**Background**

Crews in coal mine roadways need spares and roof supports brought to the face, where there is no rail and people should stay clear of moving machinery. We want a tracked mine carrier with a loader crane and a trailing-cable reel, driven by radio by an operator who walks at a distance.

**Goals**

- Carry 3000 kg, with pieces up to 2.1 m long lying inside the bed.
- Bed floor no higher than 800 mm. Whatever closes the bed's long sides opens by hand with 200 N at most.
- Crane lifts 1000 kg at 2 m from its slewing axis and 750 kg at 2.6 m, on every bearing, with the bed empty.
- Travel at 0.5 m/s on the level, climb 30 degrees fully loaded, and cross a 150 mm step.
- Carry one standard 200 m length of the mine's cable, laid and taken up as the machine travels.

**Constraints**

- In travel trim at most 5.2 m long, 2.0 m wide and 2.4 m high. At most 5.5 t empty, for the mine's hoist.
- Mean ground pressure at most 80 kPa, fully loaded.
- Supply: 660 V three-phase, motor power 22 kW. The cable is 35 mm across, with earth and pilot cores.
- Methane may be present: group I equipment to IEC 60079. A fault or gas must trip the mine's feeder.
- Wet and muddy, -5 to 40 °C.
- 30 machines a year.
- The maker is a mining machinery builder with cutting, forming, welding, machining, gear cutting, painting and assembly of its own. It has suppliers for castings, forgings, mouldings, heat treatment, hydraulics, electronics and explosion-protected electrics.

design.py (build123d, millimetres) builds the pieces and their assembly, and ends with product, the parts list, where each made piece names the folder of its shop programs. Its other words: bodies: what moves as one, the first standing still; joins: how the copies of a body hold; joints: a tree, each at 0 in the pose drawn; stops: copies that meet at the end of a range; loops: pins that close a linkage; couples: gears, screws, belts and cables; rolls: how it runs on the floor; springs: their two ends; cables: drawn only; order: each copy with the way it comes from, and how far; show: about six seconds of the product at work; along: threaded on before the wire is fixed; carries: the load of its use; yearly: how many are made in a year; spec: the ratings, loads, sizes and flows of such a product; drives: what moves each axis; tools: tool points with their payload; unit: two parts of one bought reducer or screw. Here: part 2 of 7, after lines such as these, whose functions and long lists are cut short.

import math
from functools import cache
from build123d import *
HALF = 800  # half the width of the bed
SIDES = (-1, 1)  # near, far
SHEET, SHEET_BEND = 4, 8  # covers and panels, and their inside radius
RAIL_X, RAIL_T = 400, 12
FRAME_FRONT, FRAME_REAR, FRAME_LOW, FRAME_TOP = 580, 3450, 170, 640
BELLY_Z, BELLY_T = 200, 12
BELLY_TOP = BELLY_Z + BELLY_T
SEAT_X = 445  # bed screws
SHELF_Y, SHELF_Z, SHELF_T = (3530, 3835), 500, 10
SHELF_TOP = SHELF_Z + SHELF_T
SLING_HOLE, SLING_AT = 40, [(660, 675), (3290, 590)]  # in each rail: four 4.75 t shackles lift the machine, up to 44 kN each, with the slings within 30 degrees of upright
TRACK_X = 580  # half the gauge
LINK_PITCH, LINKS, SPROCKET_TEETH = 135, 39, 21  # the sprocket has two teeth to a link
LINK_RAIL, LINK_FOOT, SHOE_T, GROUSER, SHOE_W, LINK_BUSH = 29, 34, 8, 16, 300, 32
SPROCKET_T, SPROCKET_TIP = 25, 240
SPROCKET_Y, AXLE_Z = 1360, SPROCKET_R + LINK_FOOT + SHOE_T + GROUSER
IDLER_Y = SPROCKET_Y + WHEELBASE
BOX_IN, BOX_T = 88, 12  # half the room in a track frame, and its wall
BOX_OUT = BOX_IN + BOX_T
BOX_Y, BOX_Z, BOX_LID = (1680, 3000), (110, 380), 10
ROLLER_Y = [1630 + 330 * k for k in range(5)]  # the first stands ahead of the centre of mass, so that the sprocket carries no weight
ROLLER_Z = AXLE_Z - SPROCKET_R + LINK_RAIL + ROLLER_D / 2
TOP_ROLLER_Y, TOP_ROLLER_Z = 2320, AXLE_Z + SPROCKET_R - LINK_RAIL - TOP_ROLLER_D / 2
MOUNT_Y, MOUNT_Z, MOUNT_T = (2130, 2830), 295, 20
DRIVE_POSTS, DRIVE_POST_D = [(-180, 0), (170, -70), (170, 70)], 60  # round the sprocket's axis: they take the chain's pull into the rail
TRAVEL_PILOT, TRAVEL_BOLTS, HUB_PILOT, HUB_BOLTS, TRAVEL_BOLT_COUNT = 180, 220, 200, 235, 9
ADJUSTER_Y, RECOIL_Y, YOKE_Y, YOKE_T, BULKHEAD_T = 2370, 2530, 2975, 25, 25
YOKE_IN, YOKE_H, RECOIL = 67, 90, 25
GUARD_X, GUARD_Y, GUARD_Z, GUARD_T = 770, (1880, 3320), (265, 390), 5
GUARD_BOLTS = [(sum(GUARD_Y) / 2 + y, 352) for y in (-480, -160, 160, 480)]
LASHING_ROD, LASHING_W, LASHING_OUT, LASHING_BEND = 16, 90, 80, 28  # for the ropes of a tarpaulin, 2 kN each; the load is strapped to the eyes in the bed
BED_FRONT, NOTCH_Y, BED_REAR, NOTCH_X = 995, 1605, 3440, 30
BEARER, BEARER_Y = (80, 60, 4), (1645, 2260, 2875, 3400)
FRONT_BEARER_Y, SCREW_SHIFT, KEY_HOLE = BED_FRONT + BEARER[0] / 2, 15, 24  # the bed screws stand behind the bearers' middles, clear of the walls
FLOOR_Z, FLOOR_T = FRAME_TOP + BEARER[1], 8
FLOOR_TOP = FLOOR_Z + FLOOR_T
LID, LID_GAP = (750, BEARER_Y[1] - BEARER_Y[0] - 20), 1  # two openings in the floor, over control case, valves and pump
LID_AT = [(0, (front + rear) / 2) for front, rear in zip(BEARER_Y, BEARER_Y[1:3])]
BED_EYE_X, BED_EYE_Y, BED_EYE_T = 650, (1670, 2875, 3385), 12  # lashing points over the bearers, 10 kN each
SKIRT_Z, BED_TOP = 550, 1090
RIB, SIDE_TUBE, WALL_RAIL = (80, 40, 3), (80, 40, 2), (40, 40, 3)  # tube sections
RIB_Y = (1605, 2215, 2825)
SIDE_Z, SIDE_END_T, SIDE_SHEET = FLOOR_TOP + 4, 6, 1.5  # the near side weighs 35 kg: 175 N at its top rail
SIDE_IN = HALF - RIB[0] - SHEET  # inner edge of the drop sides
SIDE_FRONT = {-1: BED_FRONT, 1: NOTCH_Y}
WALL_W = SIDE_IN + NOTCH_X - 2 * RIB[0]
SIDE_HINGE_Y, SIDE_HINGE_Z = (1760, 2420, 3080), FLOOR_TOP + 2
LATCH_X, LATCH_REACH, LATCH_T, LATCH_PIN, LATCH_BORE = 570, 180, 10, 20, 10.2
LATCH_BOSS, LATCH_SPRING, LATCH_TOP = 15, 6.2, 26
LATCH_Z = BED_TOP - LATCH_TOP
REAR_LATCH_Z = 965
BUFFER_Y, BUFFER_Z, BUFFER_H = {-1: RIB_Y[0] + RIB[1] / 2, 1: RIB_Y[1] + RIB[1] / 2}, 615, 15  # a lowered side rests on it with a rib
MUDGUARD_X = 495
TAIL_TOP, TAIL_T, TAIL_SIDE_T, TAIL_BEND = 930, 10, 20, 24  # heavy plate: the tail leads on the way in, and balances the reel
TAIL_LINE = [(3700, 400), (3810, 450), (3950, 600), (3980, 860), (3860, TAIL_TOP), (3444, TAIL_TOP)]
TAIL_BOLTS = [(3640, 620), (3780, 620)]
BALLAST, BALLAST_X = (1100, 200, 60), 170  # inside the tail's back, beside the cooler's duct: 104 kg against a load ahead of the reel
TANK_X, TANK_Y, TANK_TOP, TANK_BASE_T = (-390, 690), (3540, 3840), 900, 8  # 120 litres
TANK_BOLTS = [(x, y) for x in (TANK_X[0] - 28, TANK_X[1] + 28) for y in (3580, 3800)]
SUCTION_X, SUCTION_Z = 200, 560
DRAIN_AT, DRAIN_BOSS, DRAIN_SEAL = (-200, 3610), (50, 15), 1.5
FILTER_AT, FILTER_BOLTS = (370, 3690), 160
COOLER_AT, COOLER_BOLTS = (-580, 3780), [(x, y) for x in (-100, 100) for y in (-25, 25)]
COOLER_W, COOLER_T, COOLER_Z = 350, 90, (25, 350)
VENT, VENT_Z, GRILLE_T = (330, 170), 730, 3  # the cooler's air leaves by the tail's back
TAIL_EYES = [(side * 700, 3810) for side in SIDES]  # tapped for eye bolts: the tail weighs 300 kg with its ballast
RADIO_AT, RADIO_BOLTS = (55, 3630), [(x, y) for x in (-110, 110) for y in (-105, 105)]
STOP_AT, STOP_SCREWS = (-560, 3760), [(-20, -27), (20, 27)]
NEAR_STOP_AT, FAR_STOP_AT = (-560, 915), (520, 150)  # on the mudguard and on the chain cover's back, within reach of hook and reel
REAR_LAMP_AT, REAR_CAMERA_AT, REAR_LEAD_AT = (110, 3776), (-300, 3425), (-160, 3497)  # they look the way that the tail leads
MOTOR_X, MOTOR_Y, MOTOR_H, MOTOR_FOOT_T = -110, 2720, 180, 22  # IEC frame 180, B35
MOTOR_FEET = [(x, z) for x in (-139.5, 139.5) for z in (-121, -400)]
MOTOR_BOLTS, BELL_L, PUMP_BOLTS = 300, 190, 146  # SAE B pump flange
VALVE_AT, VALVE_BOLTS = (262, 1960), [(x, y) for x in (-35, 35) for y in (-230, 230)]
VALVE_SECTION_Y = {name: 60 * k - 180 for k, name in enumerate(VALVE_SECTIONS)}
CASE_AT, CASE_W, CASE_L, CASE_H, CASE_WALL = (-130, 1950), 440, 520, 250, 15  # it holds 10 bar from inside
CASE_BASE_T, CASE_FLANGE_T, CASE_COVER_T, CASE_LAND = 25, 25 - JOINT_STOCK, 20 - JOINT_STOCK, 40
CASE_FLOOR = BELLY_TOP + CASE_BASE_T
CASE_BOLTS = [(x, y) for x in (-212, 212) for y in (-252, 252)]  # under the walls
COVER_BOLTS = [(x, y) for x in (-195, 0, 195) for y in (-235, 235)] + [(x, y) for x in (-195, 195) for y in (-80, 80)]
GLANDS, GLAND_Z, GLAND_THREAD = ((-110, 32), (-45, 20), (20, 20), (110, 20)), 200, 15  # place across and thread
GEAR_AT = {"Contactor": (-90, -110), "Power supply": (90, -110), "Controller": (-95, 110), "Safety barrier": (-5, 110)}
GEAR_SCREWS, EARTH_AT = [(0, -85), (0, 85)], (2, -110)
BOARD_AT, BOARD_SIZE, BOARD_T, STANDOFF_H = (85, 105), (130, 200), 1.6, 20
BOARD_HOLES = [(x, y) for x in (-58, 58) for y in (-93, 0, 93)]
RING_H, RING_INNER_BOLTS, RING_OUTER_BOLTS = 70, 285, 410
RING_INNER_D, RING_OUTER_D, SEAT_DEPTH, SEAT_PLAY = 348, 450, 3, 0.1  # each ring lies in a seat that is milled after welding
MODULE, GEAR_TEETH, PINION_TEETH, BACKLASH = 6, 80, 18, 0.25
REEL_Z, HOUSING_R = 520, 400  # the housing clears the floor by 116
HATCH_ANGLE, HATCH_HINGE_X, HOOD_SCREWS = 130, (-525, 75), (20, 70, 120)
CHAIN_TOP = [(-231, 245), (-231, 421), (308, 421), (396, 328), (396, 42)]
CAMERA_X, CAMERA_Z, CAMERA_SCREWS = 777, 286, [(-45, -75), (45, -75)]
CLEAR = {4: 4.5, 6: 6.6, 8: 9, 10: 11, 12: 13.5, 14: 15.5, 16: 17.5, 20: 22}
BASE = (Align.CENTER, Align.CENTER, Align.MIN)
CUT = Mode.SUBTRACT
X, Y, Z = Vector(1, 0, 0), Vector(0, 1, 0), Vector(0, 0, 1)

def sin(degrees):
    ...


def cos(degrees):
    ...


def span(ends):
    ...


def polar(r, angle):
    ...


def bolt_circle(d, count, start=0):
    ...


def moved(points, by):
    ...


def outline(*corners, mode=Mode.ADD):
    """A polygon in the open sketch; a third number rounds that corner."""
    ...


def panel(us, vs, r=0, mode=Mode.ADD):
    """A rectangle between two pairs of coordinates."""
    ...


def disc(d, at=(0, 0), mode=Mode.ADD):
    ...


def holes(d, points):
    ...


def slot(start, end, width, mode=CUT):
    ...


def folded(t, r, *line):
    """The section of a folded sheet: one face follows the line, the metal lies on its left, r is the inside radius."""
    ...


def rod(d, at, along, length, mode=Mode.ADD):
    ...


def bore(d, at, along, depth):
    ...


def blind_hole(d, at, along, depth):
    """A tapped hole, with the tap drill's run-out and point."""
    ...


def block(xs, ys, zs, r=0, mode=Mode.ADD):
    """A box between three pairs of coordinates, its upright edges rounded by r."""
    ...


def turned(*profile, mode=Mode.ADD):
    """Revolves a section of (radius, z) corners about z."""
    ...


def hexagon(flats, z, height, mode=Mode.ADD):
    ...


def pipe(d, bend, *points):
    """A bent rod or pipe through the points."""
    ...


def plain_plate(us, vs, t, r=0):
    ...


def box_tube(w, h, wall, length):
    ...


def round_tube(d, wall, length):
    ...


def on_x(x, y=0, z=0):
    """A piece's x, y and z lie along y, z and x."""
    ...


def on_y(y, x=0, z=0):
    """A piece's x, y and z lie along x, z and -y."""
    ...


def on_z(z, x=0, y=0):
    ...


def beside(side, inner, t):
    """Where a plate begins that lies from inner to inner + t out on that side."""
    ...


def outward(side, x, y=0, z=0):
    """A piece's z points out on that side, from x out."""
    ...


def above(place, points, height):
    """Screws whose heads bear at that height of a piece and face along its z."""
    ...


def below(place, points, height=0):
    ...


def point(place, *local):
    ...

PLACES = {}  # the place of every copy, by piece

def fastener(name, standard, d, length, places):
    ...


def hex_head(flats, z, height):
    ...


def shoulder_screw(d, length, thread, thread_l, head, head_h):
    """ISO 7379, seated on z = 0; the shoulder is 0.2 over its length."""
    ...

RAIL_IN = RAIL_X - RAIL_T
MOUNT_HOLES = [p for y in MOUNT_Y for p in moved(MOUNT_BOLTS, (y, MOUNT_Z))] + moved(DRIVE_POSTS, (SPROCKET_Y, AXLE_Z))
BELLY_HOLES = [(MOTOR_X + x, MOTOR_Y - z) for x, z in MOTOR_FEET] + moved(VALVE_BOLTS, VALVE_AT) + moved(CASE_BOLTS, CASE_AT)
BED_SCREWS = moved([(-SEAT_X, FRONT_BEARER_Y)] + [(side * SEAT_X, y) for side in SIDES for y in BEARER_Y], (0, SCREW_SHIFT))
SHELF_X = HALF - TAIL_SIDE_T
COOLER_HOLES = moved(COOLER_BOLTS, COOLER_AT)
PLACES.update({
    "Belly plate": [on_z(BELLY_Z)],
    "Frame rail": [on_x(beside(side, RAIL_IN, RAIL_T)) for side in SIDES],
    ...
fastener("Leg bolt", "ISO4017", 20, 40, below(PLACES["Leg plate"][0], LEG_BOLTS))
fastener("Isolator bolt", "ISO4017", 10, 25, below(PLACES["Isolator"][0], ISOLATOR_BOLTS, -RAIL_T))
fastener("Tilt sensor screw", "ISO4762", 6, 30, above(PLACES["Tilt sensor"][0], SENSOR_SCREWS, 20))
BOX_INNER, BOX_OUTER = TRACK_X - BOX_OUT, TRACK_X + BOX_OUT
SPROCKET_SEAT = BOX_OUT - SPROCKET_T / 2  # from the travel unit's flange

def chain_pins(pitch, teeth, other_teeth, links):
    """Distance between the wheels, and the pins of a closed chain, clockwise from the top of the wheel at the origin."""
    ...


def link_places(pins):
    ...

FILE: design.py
@cache
def make_track_chain():
    """Offset links with bush, pin and a triple-grouser shoe each, round the sprocket at the origin."""
    a, sole = LINK_PITCH / 2, LINK_FOOT + SHOE_T
    with BuildPart() as link:
        with BuildSketch(Plane.XY.offset(-SHOE_W / 2)):
            ribs = [p for u in (46, 0, -46) for p in ((u + 9, sole), (u + 5, sole + GROUSER), (u - 5, sole + GROUSER), (u - 9, sole))]
            outline((2 - a, LINK_FOOT), (a - 2, LINK_FOOT), (a - 2, sole), *ribs, (2 - a, sole))
        extrude(amount=SHOE_W)
        for side in SIDES:
            block((33 - a, a - 33), (-LINK_RAIL, LINK_FOOT), sorted((17 * side, 47 * side)))
            for end, start in ((-1, 17), (1, 32.5)):
                with BuildSketch(Plane.XY.offset(side * start)):
                    outline((0, -LINK_RAIL), (end * (a + LINK_RAIL), -LINK_RAIL, LINK_RAIL), (end * (a + LINK_RAIL), LINK_RAIL, LINK_RAIL), (0, LINK_RAIL))
                extrude(amount=side * 14.5)
        bore(22.2, (a, 0, -48), Z, 96)
        rod(LINK_BUSH, (-a, 0, -17), Z, 34)
        rod(22, (-a, 0, -48), Z, 96)
    pins = chain_pins(LINK_PITCH, SPROCKET_TEETH / 2, SPROCKET_TEETH / 2, LINKS)[1]
    return Part(Compound([link.part.solid().moved(place) for place in link_places(pins)]).wrapped)


@cache
def make_side_guard():
    """Its outer face on z = 0; x runs along it from its middle, y up from the floor."""
    middle = sum(GUARD_Y) / 2
    with BuildPart() as guard:
        with BuildSketch(Plane.YZ.offset(-span(GUARD_Y) / 2)):
            folded(GUARD_T, 10, (GUARD_Z[0], 0), (GUARD_Z[1], 0), (GUARD_Z[1], GUARD_X - BOX_OUTER - 4))
        extrude(amount=span(GUARD_Y))
        for y, z in GUARD_BOLTS:
            bore(CLEAR[12], (y - middle, z, 0), Z, GUARD_T)
    return guard.part


GUARD_SPACER = (30, 8, GUARD_X - GUARD_T - BOX_OUTER)


@cache
def make_guard_spacer():
    return round_tube(*GUARD_SPACER)


@cache
def make_lashing_eye():
    with BuildPart() as eye:
        pipe(LASHING_ROD, LASHING_BEND, *[(way * LASHING_W / 2, 0, z) for way, z in ((-1, 0), (-1, LASHING_OUT), (1, LASHING_OUT), (1, 0))])
    return eye.part


def both(place):
    """The places that a function gives for the near and then the far side."""
    return [p for side in SIDES for p in place(side)]


def walls(side, inner=BOX_IN, t=BOX_T):
    """Where the inner and the outer of two plates begin that lie either side of a track's middle."""
    return [side * TRACK_X + beside(way * side, inner, t) for way in SIDES]


def axle_bolts(side, half, y, z):
    return [Location((side * TRACK_X, 0, 0)) * outward(way, half, y, z) for way in SIDES]


def travel(side):
    return outward(side, BOX_INNER, SPROCKET_Y, AXLE_Z)


def rearward(side, y):
    return Plane((side * TRACK_X, y, AXLE_Z), x_dir=X, z_dir=Y).location


PLACES.update({
    "Track top plate": both(lambda s: [on_z(BOX_Z[1], s * TRACK_X)]),
    "Track inner plate": both(lambda s: [on_x(walls(s)[0])]),
    "Track outer plate": both(lambda s: [on_x(walls(s)[1])]),
    "Track end plate": both(lambda s: [on_y(BOX_Y[0] + 2 * BOX_LID, s * TRACK_X)]),
    "Adjuster bulkhead": both(lambda s: [on_y(ADJUSTER_Y, s * TRACK_X, AXLE_Z)]),
    "Yoke guide": both(lambda s: [on_x(x, 0, AXLE_Z + beside(way, YOKE_H / 2 + 0.4, 20)) for x in walls(s, BOX_IN - 20, 20) for way in SIDES]),
    "Drive plate": both(lambda s: [on_x(beside(s, BOX_INNER - MOUNT_T, MOUNT_T), SPROCKET_Y, AXLE_Z)]),
    "Mount tube": both(lambda s: [outward(s, RAIL_X + MOUNT_T, y, MOUNT_Z) for y in MOUNT_Y]),
    "Drive post": both(lambda s: [outward(s, RAIL_X, *at) for at in moved(DRIVE_POSTS, (SPROCKET_Y, AXLE_Z))]),
    "Mount flange": both(lambda s: [outward(s, RAIL_X, y, MOUNT_Z) for y in MOUNT_Y]),
    "Top roller lug": both(lambda s: [on_x(x, TOP_ROLLER_Y, TOP_ROLLER_Z) for x in walls(s)]),
    **dict.fromkeys(("Bottom roller", "Bottom roller shaft"), both(lambda s: [on_x(s * TRACK_X, y, ROLLER_Z) for y in ROLLER_Y])),
    **dict.fromkeys(("Top roller", "Top roller shaft"), both(lambda s: [on_x(s * TRACK_X, TOP_ROLLER_Y, TOP_ROLLER_Z)])),
    **dict.fromkeys(("Idler", "Idler shaft"), both(lambda s: [on_x(s * TRACK_X, IDLER_Y, AXLE_Z)])),
    "Yoke arm": both(lambda s: [on_x(x, IDLER_Y, AXLE_Z) for x in walls(s, YOKE_IN, 20)]),
    "Yoke plate": both(lambda s: [rearward(s, YOKE_Y)]),
    "Track adjuster": both(lambda s: [rearward(s, ADJUSTER_Y)]),
    "Adjuster nut": both(lambda s: [rearward(s, YOKE_Y + YOKE_T)]),
    "Recoil spring": both(lambda s: [rearward(s, RECOIL_Y)]),
    **dict.fromkeys(("Travel motor", "Travel hub"), both(lambda s: [travel(s)])),
    "Track sprocket": both(lambda s: [on_x(s * TRACK_X - SPROCKET_T / 2, SPROCKET_Y, AXLE_Z)]),
    "Track chain": both(lambda s: [on_x(s * TRACK_X, SPROCKET_Y, AXLE_Z)]),
    "Side guard": both(lambda s: [Plane((s * GUARD_X, sum(GUARD_Y) / 2, 0), x_dir=Y * -s, z_dir=X * -s).location]),
    "Guard spacer": both(lambda s: [outward(s, BOX_OUTER, y, z) for y, z in GUARD_BOLTS]),
    "Lashing eye": both(lambda s: [outward(s, GUARD_X, y, GUARD_Z[0] + 25) for y in (GUARD_Y[0] + 70, GUARD_Y[1] - 70)]),
})
fastener("Roller bolt", "ISO4017", 16, 40, both(lambda s: [p for y, z in [(y, ROLLER_Z) for y in ROLLER_Y] + [(TOP_ROLLER_Y, TOP_ROLLER_Z)] for p in axle_bolts(s, BOX_OUT, y, z)]))
fastener("Idler bolt", "ISO4017", 20, 45, both(lambda s: axle_bolts(s, YOKE_IN + 20, IDLER_Y, AXLE_Z)))
fastener("Adjuster bolt", "ISO4017", 20, 50, both(lambda s: [on_y(ADJUSTER_Y - BULKHEAD_T, s * TRACK_X, AXLE_Z)]))
fastener("Travel unit bolt", "ISO4017", 14, 40, both(lambda s: below(travel(s), bolt_circle(TRAVEL_BOLTS, TRAVEL_BOLT_COUNT), -MOUNT_T)))
fastener("Sprocket bolt", "ISO4017", 14, 45, both(lambda s: above(travel(s), bolt_circle(HUB_BOLTS, TRAVEL_BOLT_COUNT), SPROCKET_SEAT + SPROCKET_T)))
fastener("Track frame bolt", "ISO4017", 20, 35, both(lambda s: [outward(-s, -RAIL_IN, y, z) for y, z in MOUNT_HOLES]))
fastener("Guard bolt", "ISO4017", 12, 100, both(lambda s: [outward(s, GUARD_X, y, z) for y, z in GUARD_BOLTS]))


# ---------------------------------------------------------------- Bed, drop sides and tail

BEARER_L = 2 * (HALF - SHEET)
SIDE_H = BED_TOP - SIDE_Z
POSTS = [(x, y + RIB[1] / 2) for x, y in ((RIB[0] / 2 - SIDE_IN, BED_FRONT), (NOTCH_X - RIB[0] / 2, BED_FRONT), (NOTCH_X - RIB[0] / 2, NOTCH_Y), (SIDE_IN - RIB[0] / 2, NOTCH_Y))]
NOTCH_L = NOTCH_Y - BED_FRONT - RIB[1]
CROSS_WALL_W = POSTS[3][0] - POSTS[2][0] - RIB[0]


@cache
def make_bed_floor():
    with BuildPart() as floor:
        with BuildSketch():
            outline((-HALF, BED_FRONT), (NOTCH_X, BED_FRONT), (NOTCH_X, NOTCH_Y), (HALF, NOTCH_Y), (HALF, BED_REAR), (-HALF, BED_REAR))
            holes(KEY_HOLE, BED_SCREWS)  # for the key, and to drain
            with Locations(*LID_AT):
                RectangleRounded(*LID, 20, mode=CUT)
            with Locations(*[(side * (RAIL_X - RAIL_T / 2), SLING_AT[1][0]) for side in SIDES]):
                RectangleRounded(100, 70, 20, mode=CUT)  # for the rear shackles
        extrude(amount=FLOOR_T)
    return floor.part


@cache
def make_floor_lid():
    """14 kg; two lie flush in each opening, on two bearers."""
    with BuildPart() as lid:
        with BuildSketch():
            RectangleRounded(LID[0] / 2 - 2 * LID_GAP, LID[1] - 2 * LID_GAP, 20)
            for side in SIDES:
                slot((side * 130, -45), (side * 130, 45), 30)  # hand holds
        extrude(amount=FLOOR_T)
    return lid.part


@cache
def make_bed_eye():
    with BuildPart() as eye:
        with BuildSketch():
            outline((-50, 0), (50, 0), (24, 62, 26), (-24, 62, 26))
            disc(32, (0, 29), CUT)
        extrude(amount=BED_EYE_T)
    return eye.part


def bearer(length, screws):
    """Along z from the near skirt; the screw's head passes the top wall."""
    with BuildPart() as tube:
        add(box_tube(*BEARER, length))
        for x in screws:
            bore(CLEAR[12], (SCREW_SHIFT, 0, BEARER_L / 2 + x), -Y, BEARER[1])
            bore(KEY_HOLE, (SCREW_SHIFT, 0, BEARER_L / 2 + x), Y, BEARER[1])
    return tube.part


@cache
def make_bearer():
    return bearer(BEARER_L, (-SEAT_X, SEAT_X))


@cache
def make_front_bearer():
    return bearer(BEARER_L / 2 + NOTCH_X, (-SEAT_X,))


def skirt(side):
    with BuildPart() as sheet:
        with BuildSketch():
            folded(SHEET, SHEET_BEND, (0, FLOOR_Z - SKIRT_Z), (0, 0), (40, 0))
        extrude(amount=BED_REAR - SIDE_FRONT[side])
        along = BUFFER_Y[side] - SIDE_FRONT[side] if side > 0 else BED_REAR - BUFFER_Y[side]
        bore(8, (0, BUFFER_Z - SKIRT_Z, along), X, SHEET)
    return sheet.part


@cache
def make_near_skirt():
    return skirt(-1)


@cache
def make_far_skirt():
    return skirt(1)


@cache
def make_side_buffer():
    """It seats on z = 0."""
    with BuildPart() as buffer:
        turned((0, -20), (3, -20), (4, -19), (4, 0), (15, 0), (15, 2), (12.5, BUFFER_H, 2), (0, BUFFER_H))
    return buffer.part


MUDGUARD_LINE = [(BED_FRONT + 8, 636), (830, 636), (630, 518)]


@cache
def make_front_skirt():
    return plain_plate((SHEET - HALF, -MUDGUARD_X), (SKIRT_Z + 14, FRAME_TOP), SHEET)


@cache
def make_mudguard():
    with BuildPart() as sheet:
        with BuildSketch():
            folded(SHEET, 30, *MUDGUARD_LINE)
        extrude(amount=HALF - SHEET - MUDGUARD_X)
        for x, y in moved(STOP_SCREWS, NEAR_STOP_AT):
            bore(4, (y, MUDGUARD_LINE[0][1], x + HALF - SHEET), -Y, SHEET)
    return sheet.part


@cache
def make_mudguard_side():
    with BuildPart() as plate:
        with BuildSketch():
            outline((BED_FRONT, MUDGUARD_LINE[0][1]), (*MUDGUARD_LINE[1], 30 + SHEET), MUDGUARD_LINE[2], (MUDGUARD_LINE[2][0], 480, 10), (700, 480, 40), (900, SKIRT_Z, 40), (BED_FRONT, SKIRT_Z))
        extrude(amount=SHEET)
    return plate.part


POST_L = BED_TOP - SHEET - FLOOR_TOP


@cache
def make_post():
    return box_tube(*RIB, POST_L)


@cache
def make_post_cap():
    return plain_plate((-RIB[0] / 2, RIB[0] / 2), (-RIB[1] / 2, RIB[1] / 2), SHEET, 2 * RIB[2])


@cache
def make_wall_rail():
    return box_tube(*WALL_RAIL, WALL_W)


@cache
def make_notch_rail():
    return box_tube(*WALL_RAIL, NOTCH_L)


@cache
def make_cross_wall_rail():
    return box_tube(*WALL_RAIL, CROSS_WALL_W)


def wall_panel(width):
    return plain_plate((0, width), (FLOOR_TOP, BED_TOP - WALL_RAIL[1]), SHEET)


@cache
def make_front_panel():
    return wall_panel(WALL_W)


@cache
def make_notch_panel():
    return wall_panel(NOTCH_L)


@cache
def make_cross_wall_panel():
    return wall_panel(CROSS_WALL_W)


@cache
def make_rear_board():
    """With an ear for each rear latch."""
    with BuildPart() as board:
        with BuildSketch():
            panel((2 - SIDE_IN, SIDE_IN - 2), (FLOOR_TOP, TAIL_TOP))
            for x in (-LATCH_X, LATCH_X):
                outline((x - 60, TAIL_TOP), (x + 60, TAIL_TOP), (x + 35, REAR_LATCH_Z + 25, 15), (x - 35, REAR_LATCH_Z + 25, 15))
        extrude(amount=FLOOR_T)
    return board.part


def side_length(side):
    return BED_REAR - SIDE_FRONT[side] - 2 * SIDE_END_T


@cache
def make_near_side_rail():
    return box_tube(*SIDE_TUBE, side_length(-1))


@cache
def make_far_side_rail():
    return box_tube(*SIDE_TUBE, side_length(1))


@cache
def make_near_side_panel():
    return plain_plate((0, side_length(-1)), (0, SIDE_H), SIDE_SHEET)


@cache
def make_far_side_panel():
    return plain_plate((0, side_length(1)), (0, SIDE_H), SIDE_SHEET)


@cache
def make_side_rib():
    return box_tube(*SIDE_TUBE, SIDE_H - 2 * RIB[1])


@cache
def make_side_end_plate():
    """x runs inward from the side's outer face."""
    with BuildPart() as plate:
        with BuildSketch():
            outline((0, SIDE_Z, 6), (HALF - SIDE_IN, SIDE_Z), (HALF - SIDE_IN, BED_TOP), (0, BED_TOP, 6))
        extrude(amount=SIDE_END_T)
    return plate.part


def latch(handle):
    """About its pivot: the hook drops over the side's pin, the handle hangs down outside it."""
    pin_x, r = -LATCH_REACH, LATCH_PIN / 2
    with BuildPart() as plate:
        with BuildSketch():
            outline((16, LATCH_TOP, 15), (pin_x - 34, LATCH_TOP, 20), (pin_x - 34, -handle, 11), (pin_x - r - 0.5, -handle, 11), (pin_x - r - 0.5, r, r), (pin_x + r + 0.5, r, r), (pin_x + r + 4, -16, 3), (16, -16, 15))
            disc(LATCH_BORE, mode=CUT)
        extrude(amount=LATCH_T)
    return plate.part


@cache
def make_side_latch():
    return latch(200)


@cache
def make_rear_latch():
    return latch(18)


@cache
def make_latch_boss():
    with BuildPart() as boss:
        with BuildSketch():
            panel((-22, 22), (-14, 14), 6)
            disc(8, mode=CUT)
        extrude(amount=LATCH_BOSS)
    return boss.part


@cache
def make_latch_screw():
    return shoulder_screw(10, 16, 8, 13, 16, 7)


@cache
def make_latch_spring():
    """Five disc springs as fitted: their friction, 4 N m, keeps the latch from bouncing off its pin."""
    return round_tube(20, 4.9, LATCH_SPRING)


@cache
def make_latch_pin():
    with BuildPart() as pin:
        Cylinder(LATCH_PIN / 2, LATCH_BOSS + LATCH_T + 10, align=BASE)
    return pin.part


TAIL_HOSE_AT, GROMMET_D = (600, 3497), 40
BACK_WAY = (Vector(0, *TAIL_LINE[3]) - Vector(0, *TAIL_LINE[2])).normalized()
TAIL_BACK = Plane(Vector(COOLER_AT[0], *TAIL_LINE[2]) + BACK_WAY * (VENT_Z - TAIL_LINE[2][1]) / BACK_WAY.Z, x_dir=-X, z_dir=BACK_WAY.cross(X)).location  # the vent's middle; z looks out
GRILLE_SCREWS = [(x, y) for x in (-VENT[0] / 2 - 15, VENT[0] / 2 + 15) for y in (-60, 60)]
REAR_CAMERA = Location((*REAR_CAMERA_AT, TAIL_TOP), (0, 0, 180))


@cache
def make_tail_hood():
    """Section in y and z of the machine, along z from its near edge."""
    back = Plane(on_x(-SHELF_X).inverse() * TAIL_BACK)
    with BuildPart() as hood:
        with BuildSketch():
            folded(TAIL_T, TAIL_BEND, *TAIL_LINE)
        extrude(amount=2 * SHELF_X)
        with BuildSketch(back):
            RectangleRounded(*VENT, 15)
            for at in GRILLE_SCREWS:
                disc(6, at)
        extrude(amount=-TAIL_T, mode=CUT)
        roof_holes = {220: [FILTER_AT], GROMMET_D: [TAIL_HOSE_AT, REAR_LEAD_AT], 50: [RADIO_AT], 16: [STOP_AT], 12: TAIL_EYES, 8: moved(RADIO_BOLTS, RADIO_AT),
                      6: [point(REAR_CAMERA, *at, 0)[:2] for at in CAMERA_SCREWS], 4: moved(STOP_SCREWS, STOP_AT)}
        for d, points in roof_holes.items():
            for x, y in points:
                bore(d, (y, TAIL_TOP, SHELF_X + x), -Y, TAIL_T)
    return hood.part


@cache
def make_vent_grille():
    """0.04 m2 of it are open. It comes off for cleaning the cooler's fins."""
    with BuildPart() as grille:
        with BuildSketch():
            RectangleRounded(VENT[0] + 56, VENT[1] + 24, 10)
            with GridLocations(15, VENT[1] / 2 + 2, 22, 2):
                RectangleRounded(11, VENT[1] / 2 - 2, 2, mode=CUT)
            holes(CLEAR[6], GRILLE_SCREWS)
        extrude(amount=GRILLE_T)
    return grille.part


DUCT_Y, DUCT_Z = COOLER_AT[1] + COOLER_T / 2 + 3, SHELF_TOP + 15


@cache
def make_cooler_duct():
    """It parts the cooler's outlet from its inlet. x from the cooler's middle; y and z as in the machine."""
    half, rear = COOLER_W / 2, TAIL_LINE[3][0]
    with BuildPart() as duct:
        with BuildSketch(Plane.XY.offset(DUCT_Z)):
            folded(SHEET, SHEET_BEND, (-half, rear), (-half, DUCT_Y), (half, DUCT_Y), (half, rear))
        extrude(amount=TAIL_TOP - DUCT_Z)
        block((20 - half, half - 20), (DUCT_Y, DUCT_Y + SHEET), (DUCT_Z + 20, SHELF_TOP + COOLER_Z[1] - 10), mode=CUT)
        with BuildSketch(Plane.YZ):  # the inside of the hood
            outline(*[(*p, TAIL_BEND + TAIL_T) for p in TAIL_LINE[:-1]], TAIL_LINE[-1], (TAIL_LINE[-1][0], TAIL_LINE[0][1]))
            offset(amount=-TAIL_T, kind=Kind.INTERSECTION)
        extrude(amount=half, both=True, mode=Mode.INTERSECT)
    return duct.part


@cache
def make_hose_grommet():
    """The sheet's top face lies on z = 0."""
    r = GROMMET_D / 2
    with BuildPart() as grommet:
        turned((13, 4), (r + 5, 4, 3), (r + 5, 0), (r, 0), (r, -TAIL_T), (r + 3, -TAIL_T), (r - 1, -TAIL_T - 4), (13, -TAIL_T - 4))
    return grommet.part


@cache
def make_tail_side():
    front, low = TAIL_LINE[-1][0], TAIL_LINE[0][1]
    with BuildPart() as plate:
        with BuildSketch():
            outline(*[(*p, TAIL_BEND + TAIL_T) for p in TAIL_LINE[:-1]], TAIL_LINE[-1], (front, 605), (3580, 605, 110), (3580, low, 8))
            holes(CLEAR[10], TAIL_BOLTS)
        extrude(amount=TAIL_SIDE_T)
    return plate.part


@cache
def make_tail_ballast():
    """A sawn flat."""
    length, height, t = BALLAST
    return plain_plate((-length / 2, length / 2), (-height / 2, height / 2), t)


TANK_Z = SHELF_TOP + TANK_BASE_T
TANK_L = span(TANK_X) - 2 * SHEET
FILTER_Z = TANK_TOP + 12


@cache
def make_tank_base():
    with BuildPart() as base:
        with BuildSketch():
            panel((TANK_X[0] - 50, TANK_X[1] + 50), (TANK_Y[0] - 8, TANK_Y[1] + 8), 10)
            holes(CLEAR[10], TANK_BOLTS)
            disc(24, DRAIN_AT, CUT)
        extrude(amount=TANK_BASE_T)
    return base.part


@cache
def make_drain_boss():
    return round_tube(DRAIN_BOSS[0], (DRAIN_BOSS[0] - 20) / 2, DRAIN_BOSS[1])


@cache
def make_drain_seal():
    return round_tube(24, 1.85, DRAIN_SEAL)


def screw_plug():
    """DIN 910, M20 x 1.5; its collar bears on z = 0."""
    with BuildPart() as plug:
        hex_head(19, 4, 8)
        turned((0, -14), (9, -14), (10, -13), (10, 0), (12.5, 0), (12.5, 4), (0, 4))
    return plug.part


@cache
def make_drain_plug():
    return screw_plug()


@cache
def make_tank_shell():
    """Top and front in one; section in y and z of the machine, along z from its near edge."""
    start = TANK_X[0] + SHEET
    with BuildPart() as shell:
        with BuildSketch():
            folded(SHEET, SHEET_BEND, (TANK_Y[1], TANK_TOP), (TANK_Y[0], TANK_TOP), (TANK_Y[0], TANK_Z))
        extrude(amount=TANK_L)
        bore(120, (FILTER_AT[1], TANK_TOP, FILTER_AT[0] - start), -Y, SHEET)
        bore(40, (TANK_Y[0], SUCTION_Z, SUCTION_X - start), X, SHEET)
    return shell.part


@cache
def make_tank_back():
    return plain_plate((0, TANK_L), (TANK_Z, TANK_TOP - SHEET), SHEET)


@cache
def make_tank_end():
    r = SHEET + SHEET_BEND
    with BuildPart() as plate:
        with BuildSketch():
            outline((TANK_Y[0], TANK_Z), (TANK_Y[1], TANK_Z), (TANK_Y[1], TANK_TOP), (TANK_Y[0], TANK_TOP, r))
        extrude(amount=SHEET)
    return plate.part


@cache
def make_filter_ring():
    with BuildPart() as ring:
        with BuildSketch():
            disc(200)
            disc(120, mode=CUT)
            holes(10, bolt_circle(FILTER_BOLTS, 4, 45))
        extrude(amount=FILTER_Z - TANK_TOP)
    return ring.part


SUCTION_PIPE = (48.3, 4, 50)


@cache
def make_suction_pipe():
    return round_tube(*SUCTION_PIPE)


@cache
def make_return_filter():
    with BuildPart() as unit:
        turned((0, -260), (55, -260, 15), (55, 0), (98, 0), (98, 14), (62, 14), (62, 85), (68, 85), (68, 130, 12), (26, 130), (26, 150), (0, 150))
        for at in bolt_circle(FILTER_BOLTS, 4, 45):
            bore(CLEAR[10], (*at, 0), Z, 14)
        rod(40, (0, 0, 55), -X, 95)  # filler and breather
    return unit.part


@cache
def make_oil_cooler():
    half, face, (low, top) = COOLER_W / 2, COOLER_T / 2, COOLER_Z
    fan = (0, -face, (low + top) / 2)
    with BuildPart() as cooler:
        block((-125, 125), (-face, face), (0, low), 8)
        block((-half, half), (-face, face), COOLER_Z)
        for k in range(12):
            block((20 - half, half - 20), (face - 7, face), (low + 19 + 25 * k, low + 31 + 25 * k), mode=CUT)  # fins
        rod(310, fan, -Y, 60)  # fan
        rod(80, fan, -Y, 150)  # its motor
        for x in (30 - half, half - 30):
            rod(36, (x, -face, top - 25), -Y, 25)  # ports
        for at in COOLER_BOLTS:
            bore(10, (*at, 0), Z, 20)
    return cooler.part


@cache
def make_radio_case():
    with BuildPart() as case:
        block((-130, 130), (-120, 120), (0, 8), 10)
        block((-145, 145), (-85, 85), (0, 150), 10)
        pipe(12, 15, (-145, 0, 30), (-200, 0, 30), (-200, 0, 120))  # aerial
        for at in RADIO_BOLTS:
            bore(CLEAR[8], (*at, 0), Z, 8)
    return case.part


@cache
def make_radio_lid():
    with BuildPart() as lid:
        block((-160, 160), (-92, 92), (150, 178), 14)
        fillet(lid.edges().group_by(Axis.Z)[-1], 6)
    return lid.part


@cache
def make_stop_station():
    with BuildPart() as station:
        block((-34, 34), (-34, 34), (0, 53), 5)
        rod(29.5, (0, 0, 53), Z, 11)
        for at in STOP_SCREWS:
            bore(CLEAR[4], (*at, 0), Z, 4)
            bore(8.5, (*at, 4), Z, 49)
    return station.part


@cache
def make_stop_button():
    with BuildPart() as head:
        turned((0, 64), (9, 64), (9, 73), (20, 73), (20, 92, 9), (0, 92))
    return head.part


@cache
def make_material_box():
    with BuildPart() as tub:
        block((-570, 570), (-290, 290), (0, 360), 15)
        block((-585, 585), (-305, 305), (335, 365), 25)
        block((-567, 567), (-287, 287), (3, 365), 12, CUT)
    return tub.part


@cache
def make_pipe_bundle():
    """Galvanised pipes, strapped together."""
    with BuildPart() as bundle:
        with BuildSketch(Plane.YZ.offset(-550)):
            with Locations((0, 200)):
                with GridLocations(99, 99, 3, 4):
                    Circle(51.5)
                    Circle(47, mode=CUT)
        extrude(amount=1100)
    return bundle.part


def hinge_at(side, y):
    return Plane((side * HALF, y, SIDE_HINGE_Z), x_dir=Y * side, z_dir=X * side).location


def across_side(side, y, t, x=HALF, z=0):
    """A plate from y to y + t whose x runs inward from that side."""
    return Plane((side * x, y + t if side < 0 else y, z), x_dir=X * -side, z_dir=Y * side).location


def side_rails(side):
    return [on_y(BED_REAR - SIDE_END_T, side * (HALF - RIB[0] / 2), z) for z in (SIDE_Z + RIB[1] / 2, BED_TOP - RIB[1] / 2)]


def on_chain_cover(x, z):
    """On the chain cover's back, z above the reel's axis."""
    return Plane((x, CHAIN_TOP[3][0] + SHEET, REEL_Z + z), x_dir=-X, z_dir=Y).location


def latch_ends(x):
    """At the front and then the rear of the two sides, that far out; z looks away from the bed."""
    return [on_y(SIDE_FRONT[s], s * x, LATCH_Z) for s in SIDES] + [Plane((s * x, BED_REAR, REAR_LATCH_Z), x_dir=-X, z_dir=Y).location for s in SIDES]


RAIL_Z = BED_TOP - WALL_RAIL[1] / 2
NOTCH_WALL_X = NOTCH_X - RIB[0]
HATCH_HINGES = [Plane((x, *moved([polar(HOUSING_R + SHEET, HATCH_ANGLE)], (0, REEL_Z))[0]), x_dir=-X, z_dir=(0, *polar(1, HATCH_ANGLE))).location for x in HATCH_HINGE_X]
PLACES.update({
    "Bed floor": [on_z(FLOOR_Z)],
    "Floor lid": [on_z(FLOOR_Z, x + side * LID[0] / 4, y) for x, y in LID_AT for side in SIDES],
    "Bed eye": both(lambda s: [on_y(y + BED_EYE_T / 2, s * BED_EYE_X, FLOOR_TOP) for y in BED_EYE_Y]),
    "Side buffer": [outward(s, HALF, BUFFER_Y[s], BUFFER_Z) for s in SIDES],
    "Bearer": [on_x(-BEARER_L / 2, y, FRAME_TOP + BEARER[1] / 2) for y in BEARER_Y],
    "Front bearer": [on_x(-BEARER_L / 2, FRONT_BEARER_Y, FRAME_TOP + BEARER[1] / 2)],
    "Near skirt": [across_side(-1, BED_FRONT, BED_REAR - BED_FRONT, z=SKIRT_Z)],
    "Far skirt": [across_side(1, NOTCH_Y, BED_REAR - NOTCH_Y, z=SKIRT_Z)],
    "Front skirt": [on_y(MUDGUARD_LINE[0][0] + SHEET)],
    "Mudguard": [on_x(SHEET - HALF)],
    "Mudguard side": [on_x(-HALF)],
    "Post": [on_z(FLOOR_TOP, *at) for at in POSTS],
    "Post cap": [on_z(BED_TOP - SHEET, *at) for at in POSTS],
    "Front panel": [on_y(BED_FRONT + 16, RIB[0] - SIDE_IN)],
    "Notch panel": [on_x(NOTCH_WALL_X + 6, BED_FRONT + RIB[1])],
    "Cross wall panel": [on_y(NOTCH_Y + 16, NOTCH_X)],
    "Wall rail": [on_x(RIB[0] - SIDE_IN, POSTS[0][1], RAIL_Z)],
    "Notch rail": [on_y(NOTCH_Y, NOTCH_WALL_X + WALL_RAIL[0] / 2, RAIL_Z)],
    "Cross wall rail": [on_x(NOTCH_X, POSTS[2][1], RAIL_Z)],
    "Rear board": [on_y(BED_REAR)],
    "Latch boss": latch_ends(LATCH_X),
    "Latch pin": latch_ends(LATCH_X + LATCH_REACH),
    "Near side panel": [on_x(RIB[0] - HALF, BED_FRONT + SIDE_END_T, SIDE_Z)],
    "Far side panel": [on_x(HALF - RIB[0] - SIDE_SHEET, NOTCH_Y + SIDE_END_T, SIDE_Z)],
    "Near side rail": side_rails(-1),
    "Far side rail": side_rails(1),
    "Side rib": both(lambda s: [on_z(SIDE_Z + RIB[1], s * (HALF - RIB[0] / 2), y + RIB[1] / 2) for y in RIB_Y if y > SIDE_FRONT[s]]),
    "Side end plate": both(lambda s: [across_side(s, y, SIDE_END_T) for y in (SIDE_FRONT[s], BED_REAR - SIDE_END_T)]),
    **dict.fromkeys(("Hinge fixed leaf", "Hinge moving leaf"), both(lambda s: [hinge_at(s, y) for y in SIDE_HINGE_Y]) + HATCH_HINGES),
    "Side latch": [across_side(s, SIDE_FRONT[s] - LATCH_BOSS - LATCH_SPRING - LATCH_T, LATCH_T, LATCH_X, LATCH_Z) for s in SIDES],
    "Rear latch": [across_side(s, BED_REAR + LATCH_BOSS + LATCH_SPRING, LATCH_T, LATCH_X, REAR_LATCH_Z) for s in SIDES],
    **dict.fromkeys(("Latch spring", "Latch screw"), [place * on_z(LATCH_BOSS) for place in latch_ends(LATCH_X)]),
    "Tail hood": [on_x(-SHELF_X)],
    "Cooler duct": [on_z(0, COOLER_AT[0])],
    "Tail ballast": [TAIL_BACK * on_z(-TAIL_T - BALLAST[2], COOLER_AT[0] - BALLAST_X)],
    "Vent grille": [TAIL_BACK],
    "Hose grommet": [on_z(TAIL_TOP, *at) for at in (TAIL_HOSE_AT, REAR_LEAD_AT)],
    "Tail side": [on_x(beside(s, SHELF_X, TAIL_SIDE_T)) for s in SIDES],
    "Tank base": [on_z(SHELF_TOP)],
    "Tank shell": [on_x(TANK_X[0] + SHEET)],
    "Tank back": [on_y(TANK_Y[1], TANK_X[0] + SHEET)],
    "Tank end": [on_x(TANK_X[0]), on_x(TANK_X[1] - SHEET)],
    "Drain boss": [on_z(SHELF_TOP - DRAIN_BOSS[1], *DRAIN_AT)],
    "Drain seal": below(on_z(SHELF_TOP), [DRAIN_AT], -DRAIN_BOSS[1]),
    "Drain plug": below(on_z(SHELF_TOP), [DRAIN_AT], -DRAIN_BOSS[1] - DRAIN_SEAL),
    "Filter ring": [on_z(TANK_TOP, *FILTER_AT)],
    "Suction pipe": [on_y(TANK_Y[0], SUCTION_X, SUCTION_Z)],
    "Return filter": [on_z(FILTER_Z, *FILTER_AT)],
    "Oil cooler": [on_z(SHELF_TOP, *COOLER_AT)],
    **dict.fromkeys(("Radio case", "Radio lid"), [on_z(TAIL_TOP, *RADIO_AT)]),
    **dict.fromkeys(("Stop station", "Stop button"), [on_z(TAIL_TOP, *STOP_AT), on_z(MUDGUARD_LINE[0][1], *NEAR_STOP_AT), on_chain_cover(*FAR_STOP_AT)]),
    "Material box": [on_z(FLOOR_TOP, -110, 2080)],
    "Pipe bundle": [on_z(FLOOR_TOP + 3, -110, 2000)],
})
fastener("Bed screw", "ISO4762", 12, 25, above(on_z(FRAME_TOP), BED_SCREWS, BEARER[2]))
fastener("Tail bolt", "ISO4017", 10, 30, both(lambda s: [outward(s, HALF, y, z) for y, z in TAIL_BOLTS]))
fastener("Shelf bolt", "ISO4017", 10, 20, above(on_z(SHELF_TOP), TANK_BOLTS, TANK_BASE_T))
fastener("Cooler bolt", "ISO4017", 10, 25, below(on_z(SHELF_Z), COOLER_HOLES))
fastener("Grille screw", "ISO7380", 6, 12, above(TAIL_BACK, GRILLE_SCREWS, GRILLE_T))
fastener("Filter screw", "ISO4762", 10, 25, above(PLACES["Return filter"][0], bolt_circle(FILTER_BOLTS, 4, 45), 14))
fastener("Radio screw", "ISO4762", 8, 16, above(PLACES["Radio case"][0], RADIO_BOLTS, 8))
fastener("Stop station screw", "ISO4762", 4, 10, [p for place in PLACES["Stop station"] for p in above(place, STOP_SCREWS, 4)])


# ---------------------------------------------------------------- Power pack and flameproof control case

def keyed_bore(d, key, top, z, depth):
    bore(d, (0, 0, z), Z, depth)
    block((0, top), (-key / 2, key / 2), (z, z + depth), mode=CUT)


@cache
def make_pump_motor():
    """Its flange on z = 0, the shaft along +z, y up."""
    with BuildPart() as motor:
        with BuildSketch(Plane.XY.offset(-550)):
            Circle(152)
            with PolarLocations(160, 24):
                Rectangle(24, 7)  # cooling fins
        extrude(amount=470)
        turned((0, -680), (172, -680, 40), (172, -550), (130, -550), (130, -15), (175, -15), (175, 0), (124.98, 0), (124.98, 5), (0, 5))
        for side in SIDES:
            block(sorted((side * 100, side * 172)), (-MOTOR_H, MOTOR_FOOT_T - MOTOR_H), (-440, -85))
            block(sorted((side * 100, side * 116)), (-MOTOR_H, -95), (-440, -85))
        block((-110, 110), (140, 238), (-330, -110), 12)  # terminal box
        turned((0, -560), (24.05, -560), (24.05, -440), (91, -440), (91, -160), (24.05, -160), (24.05, 5), (0, 5), mode=CUT)
        for x, z in MOTOR_FEET:
            bore(14.5, (x, -MOTOR_H, z), Y, MOTOR_FOOT_T)
        for at in bolt_circle(MOTOR_BOLTS, 4, 45):
            bore(18.5, (*at, 0), -Z, 15)
    return motor.part


@cache
def make_pump_motor_rotor():
    with BuildPart() as rotor:
        turned((0, -559.8), (24, -559.8), (24, -439.8), (90, -439.8), (90, -160.2), (24, -160.2), (24, 110), (0, 110))
        block((0, 27.5), (-7, 7), (30, 105))  # key
    return rotor.part


@cache
def make_shaft_coupling():
    with BuildPart() as coupling:
        turned((0, 40), (48, 40), (48, 100), (60, 100), (60, 145), (40, 145), (40, 180), (0, 180))
        keyed_bore(48.02, 14.02, 27.8, 40, 70)
        keyed_bore(22.24, 6.37, 14.2, 149, 31)
    return coupling.part


@cache
def make_bell_housing():
    with BuildPart() as bell:
        turned((125, 0), (175, 0), (175, 18), (133, 18), (100, BELL_L - 4), (96, BELL_L), (50.8, BELL_L), (50.8, BELL_L - 22), (92, BELL_L - 22), (125, 12))
        for at in bolt_circle(MOTOR_BOLTS, 4, 45):
            bore(16, (*at, 0), Z, 18)
        for at in bolt_circle(PUMP_BOLTS, 2):
            bore(12, (*at, BELL_L), -Z, 22)
    return bell.part


@cache
def make_pump():
    """Its flange on z = 0, the shaft along -z."""
    with BuildPart() as pump:
        with BuildSketch():
            SlotOverall(PUMP_BOLTS + 34, 110)
            holes(CLEAR[12], bolt_circle(PUMP_BOLTS, 2))
        extrude(amount=16)
        rod(101.56, (0, 0, 0), -Z, 9)
        for start, end in ((16, 120), (124, 200)):
            block((-52, 52), (-85, 60), (start, end), 30)
        block((-48, 48), (-80, 56), (120, 124), 28)
        rod(60, (52, 0, 110), X, 14)  # suction port
        for z in (70, 160):
            rod(36, (0, 60, z), Y, 14)  # pressure ports
        turned((0, -9), (11.16, -9), (11.16, 40), (25.1, 40), (25.1, 100), (0, 100), mode=CUT)
    return pump.part


@cache
def make_pump_shaft():
    with BuildPart() as shaft:
        turned((0, -41), (11.11, -41), (11.11, 40.2), (25, 40.2), (25, 99.8), (0, 99.8))
        block((0, 14), (-3.175, 3.175), (-39, -14))  # key
    return shaft.part


VALVE_END = 255

@cache
def make_valve_bank():
    with BuildPart() as bank:
        for way in SIDES:
            block((-55, 55), sorted((way * (VALVE_END - 46), way * VALVE_END)), (0, 130), 5)  # inlet and end sections
        block((-45, 45), (45 - VALVE_END, VALVE_END - 45), (8, 120))
        rod(42, (0, 23 - VALVE_END, 60), X, 105)  # solenoid of the shift valve
        for name, y in VALVE_SECTION_Y.items():
            block((-50, 50), (y - 28, y + 28), (5, 130))
            rod(42, (-105, y, 60), X, 105 if name == "reel" else 210)  # solenoids
            for x in (-25, 25):
                rod(24, (x, y, 130), Z, 16)  # ports
        for at in VALVE_BOLTS:
            bore(12, (*at, 0), Z, 25)
    return bank.part


CASE_X, CASE_Y = (-CASE_W / 2, CASE_W / 2), (-CASE_L / 2, CASE_L / 2)
CASE_GEAR_HOLES = [p for at in GEAR_AT.values() for p in moved(GEAR_SCREWS, at)]
CASE_BOARD_HOLES = moved(BOARD_HOLES, BOARD_AT)
BLIND = {4: 10, 6: 10, 10: 14, 12: 16}  # depths of the case's tapped holes: none goes through a flameproof wall


@cache
def make_case_base():
    with BuildPart() as base:
        block((CASE_X[0] - 10, CASE_X[1] + 10), (CASE_Y[0] - 10, CASE_Y[1] + 10), (0, CASE_BASE_T), 8)
        for at in CASE_BOLTS:
            blind_hole(12, (*at, 0), Z, BLIND[12])
        for d, points in ((6, CASE_GEAR_HOLES + [EARTH_AT]), (4, CASE_BOARD_HOLES)):
            for at in points:
                blind_hole(d, (*at, CASE_BASE_T), -Z, BLIND[d])
    return base.part


@cache
def make_case_side():
    return plain_plate(CASE_Y, (0, CASE_H), CASE_WALL)


@cache
def make_case_end():
    with BuildPart() as wall:
        with BuildSketch():
            panel((CASE_X[0] + CASE_WALL, CASE_X[1] - CASE_WALL), (0, CASE_H))
            for x, d in GLANDS:
                disc(d, (x, GLAND_Z), CUT)
        extrude(amount=CASE_WALL)
    return wall.part


@cache
def make_case_flange():
    with BuildPart() as flange:
        with BuildSketch():
            panel(CASE_X, CASE_Y)
            RectangleRounded(CASE_W - 2 * CASE_LAND, CASE_L - 2 * CASE_LAND, 12, mode=CUT)
        extrude(amount=CASE_FLANGE_T)
        for at in COVER_BOLTS:
            blind_hole(10, (*at, CASE_FLANGE_T), -Z, BLIND[10])
    return flange.part


@cache
def make_case_cover():
    """Its ground face lies on top."""
    with BuildPart() as cover:
        with BuildSketch():
            panel(CASE_X, CASE_Y, 8)
            holes(CLEAR[10], COVER_BOLTS)
        extrude(amount=CASE_COVER_T)
    return cover.part


def gland(d, flats, height, cable):
    with BuildPart() as body:
        hex_head(flats, 0, 0.6 * height)
        turned((0, -GLAND_THREAD), (d / 2, -GLAND_THREAD), (d / 2, 0), (0.47 * flats, 0), (0.47 * flats, height, 0.18 * flats), (0, height))
        bore(cable, (0, 0, -GLAND_THREAD), Z, height + GLAND_THREAD)
    return body.part


@cache
def make_power_gland():
    return gland(32, 36, 31, 21)


@cache
def make_control_gland():
    return gland(20, 24, 25, 13)


def switchgear(width, height, terminals):
    """A unit on a foot plate, with a row of terminals along each end."""
    with BuildPart() as unit:
        block((-width / 2, width / 2), (-95, 95), (0, 8), 6)
        block((-width / 2, width / 2), (-70, 70), (8, height), 6)
        with Locations((0, 0, height + 7)):
            with GridLocations(width / (terminals + 0.5), 110, terminals, 2):
                Box(0.6 * width / terminals, 20, 14)
        for at in GEAR_SCREWS:
            bore(CLEAR[6], (*at, 0), Z, 8)
    return unit.part


@cache
def make_contactor():
    return switchgear(150, 150, 3)


@cache
def make_power_supply():
    return switchgear(140, 130, 4)


@cache
def make_controller():
    return switchgear(130, 45, 2)


@cache
def make_safety_barrier():
    return switchgear(44, 60, 2)


TERMINAL_HOLE = 6.4  # hole in the palm
TERMINAL_B = 11  # palm width
TERMINAL_T = 2.0  # palm thickness
TERMINAL_L = 26  # length overall
TERMINAL_TUBE = 6.8  # tube diameter
TERMINAL_INNER = 4.8  # tube bore
TERMINAL_BARREL = 9  # tube length for the crimp


EARTH_WASHER = (11.8, 2.85, 1.6)  # DIN 127 B, pressed flat


@cache
def make_earth_washer():
    return round_tube(*EARTH_WASHER)


@cache
def make_earth_terminal():
    """Ring terminal; the wire leaves along +x."""
    end = TERMINAL_L - TERMINAL_B / 2
    with BuildPart() as lug:
        with BuildSketch():
            Circle(TERMINAL_B / 2)
            with Locations((TERMINAL_B / 4, 0)):
                Rectangle(TERMINAL_B / 2 + 0.2, TERMINAL_B)
            Circle(TERMINAL_HOLE / 2, mode=Mode.SUBTRACT)
        extrude(amount=TERMINAL_T)
        with BuildSketch(Plane.YZ.offset(TERMINAL_B / 2)):  # the flat palm opens into the tube
            with Locations((0, TERMINAL_T / 2)):
                RectangleRounded(TERMINAL_B, TERMINAL_T, 0.2 * TERMINAL_T)
        with BuildSketch(Plane.YZ.offset(end - TERMINAL_BARREL)):
            with Locations((0, TERMINAL_TUBE / 2)):
                RectangleRounded(TERMINAL_TUBE, TERMINAL_TUBE, TERMINAL_TUBE / 2 - 0.02)  # as good as round
        loft()
        with BuildSketch(Plane.YZ.offset(end - TERMINAL_BARREL)):
            with Locations((0, TERMINAL_TUBE / 2)):
                Circle(TERMINAL_TUBE / 2)
        extrude(amount=TERMINAL_BARREL)
        with BuildSketch(Plane.YZ.offset(end)):
            with Locations((0, TERMINAL_TUBE / 2)):
                Circle(TERMINAL_INNER / 2)
        extrude(amount=-TERMINAL_BARREL, mode=Mode.SUBTRACT)
        with Locations((end - TERMINAL_BARREL + 1.3, 0, TERMINAL_TUBE)):
            Cylinder(0.8, TERMINAL_TUBE, mode=Mode.SUBTRACT)  # to see that the wire is home
    return lug.part


@cache
def make_board_standoff():
    with BuildPart() as standoff:
        hexagon(7, 0, STANDOFF_H)
        rod(4, (0, 0, 0), -Z, 8)
        bore(4, (0, 0, STANDOFF_H), -Z, 9)
    return standoff.part


@cache
def make_valve_driver_board():
    with BuildPart() as board:
        with BuildSketch():
            Rectangle(*BOARD_SIZE)
            holes(4.3, BOARD_HOLES)
        extrude(amount=BOARD_T)
    return board.part


MOTOR = on_y(MOTOR_Y, MOTOR_X, BELLY_TOP + MOTOR_H)
CASE = on_z(CASE_FLOOR, *CASE_AT)
CASE_ENDS = [CASE * on_y(CASE_Y[0] + CASE_WALL), CASE * on_y(CASE_Y[1])]


def gland_places(thread):
    points = [(x, GLAND_Z) for x, d in GLANDS if d == thread]
    return above(CASE_ENDS[0], points, CASE_WALL) + below(CASE_ENDS[1], points)


PLACES.update({
    **dict.fromkeys(("Pump motor", "Pump motor rotor", "Shaft coupling", "Bell housing"), [MOTOR]),
    **dict.fromkeys(("Pump", "Pump shaft"), [MOTOR * on_z(BELL_L)]),
    "Valve bank": [on_z(BELLY_TOP, *VALVE_AT)],
    "Case base": [CASE * on_z(-CASE_BASE_T)],
    "Case side": [CASE * on_x(beside(s, CASE_X[1] - CASE_WALL, CASE_WALL)) for s in SIDES],
    "Case end": CASE_ENDS,
    "Case flange": [CASE * on_z(CASE_H)],
    "Case cover": below(CASE, [(0, 0)], CASE_H + CASE_FLANGE_T + CASE_COVER_T),
    "Earth terminal": [CASE * Location((*EARTH_AT, 0), (0, 0, -90))],
    "Earth washer": above(CASE, [EARTH_AT], TERMINAL_T),
    "Power gland": gland_places(32),
    "Control gland": gland_places(20),
    **{name: [CASE * on_z(0, *at)] for name, at in GEAR_AT.items()},
    "Board standoff": above(CASE, CASE_BOARD_HOLES, 0),
    "Valve driver board": [CASE * on_z(STANDOFF_H, *BOARD_AT)],
})
fastener("Bell housing screw", "ISO4017", 16, 35, below(MOTOR, bolt_circle(MOTOR_BOLTS, 4, 45), -15))
fastener("Pump screw", "ISO4762", 12, 35, above(MOTOR, bolt_circle(PUMP_BOLTS, 2), BELL_L + 16))
fastener("Motor foot bolt", "ISO4017", 12, 50, below(on_z(BELLY_Z), BELLY_HOLES[:4]))
fastener("Motor foot nut", "ISO4032", 12, 0, above(on_z(BELLY_TOP), BELLY_HOLES[:4], MOTOR_FOOT_T))
fastener("Belly bolt", "ISO4017", 12, 30, below(on_z(BELLY_Z), BELLY_HOLES[4:8]))
fastener("Case bolt", "ISO4017", 12, 25, below(on_z(BELLY_Z), BELLY_HOLES[8:]))
fastener("Case cover screw", "ISO4762", 10, 30, above(CASE, COVER_BOLTS, CASE_H + CASE_FLANGE_T + CASE_COVER_T))
fastener("Switchgear screw", "ISO4762", 6, 16, above(CASE, CASE_GEAR_HOLES, 8))
fastener("Earth screw", "ISO4762", 6, 12, above(CASE, [EARTH_AT], TERMINAL_T + EARTH_WASHER[2]))
fastener("Board screw", "ISO4762", 4, 8, above(CASE, CASE_BOARD_HOLES, STANDOFF_H + BOARD_T))


# ---------------------------------------------------------------- Slewing gear

def involute_gear(teeth):
    """Spur teeth of 20 degrees in the open sketch, one tooth on +x, with the root fillets that the hob leaves."""
    pitch, nose = MODULE * teeth / 2, 0.2 * MODULE
    base, tip, depth = pitch * cos(20), pitch + MODULE, 1.25 * MODULE - nose
    land = math.pi * MODULE / 4 + BACKLASH / 2 - (depth * sin(20) + nose) / cos(20)
    flank = []  # radius, and angle from the tooth's middle
    for lean in (0, 35, 55, 64, 70):
        run = depth * sin(lean) / cos(lean)
        u, v = pitch - depth - nose * cos(lean), run + nose * sin(lean)
        flank.append((math.hypot(u, v), 180 / teeth - math.degrees(math.atan2(v, u) - (run - land) / pitch)))
    roll, low = lambda r: math.degrees(math.tan(math.acos(base / r)) - math.acos(base / r)), flank[-1][0]
    flank += [(r, 90 / teeth - math.degrees(BACKLASH / 2 / pitch) + roll(pitch) - roll(r)) for r in (low + (tip - low) * f for f in (0.12, 0.33, 0.66, 1))]
    tooth = [(r, -a) for r, a in flank] + [(tip, 0)] + flank[::-1] + [(flank[0][0], 180 / teeth)]
    points = [polar(r, a + 360 * k / teeth) for k in range(teeth) for r, a in tooth]
    add(Face(Wire([Edge.make_three_point_arc(*(points + points[:1])[k:k + 3]) for k in range(0, len(points), 2)])))


RACE_Z, RING_SCREW_SEAT = RING_H / 2, 34


@cache
def make_slewing_inner_ring():
    r = RING_INNER_D / 2
    with BuildPart() as ring:
        turned((120, 0), (r, 0), (r, RACE_Z - 10), (r + 6, RACE_Z), (r, RACE_Z + 10), (r, RING_H - 10), (120, RING_H - 10))
        for at in bolt_circle(RING_INNER_BOLTS, 12):
            bore(CLEAR[16], (*at, 0), Z, RING_H)
            bore(26, (*at, RING_SCREW_SEAT), Z, RING_H)
    return ring.part
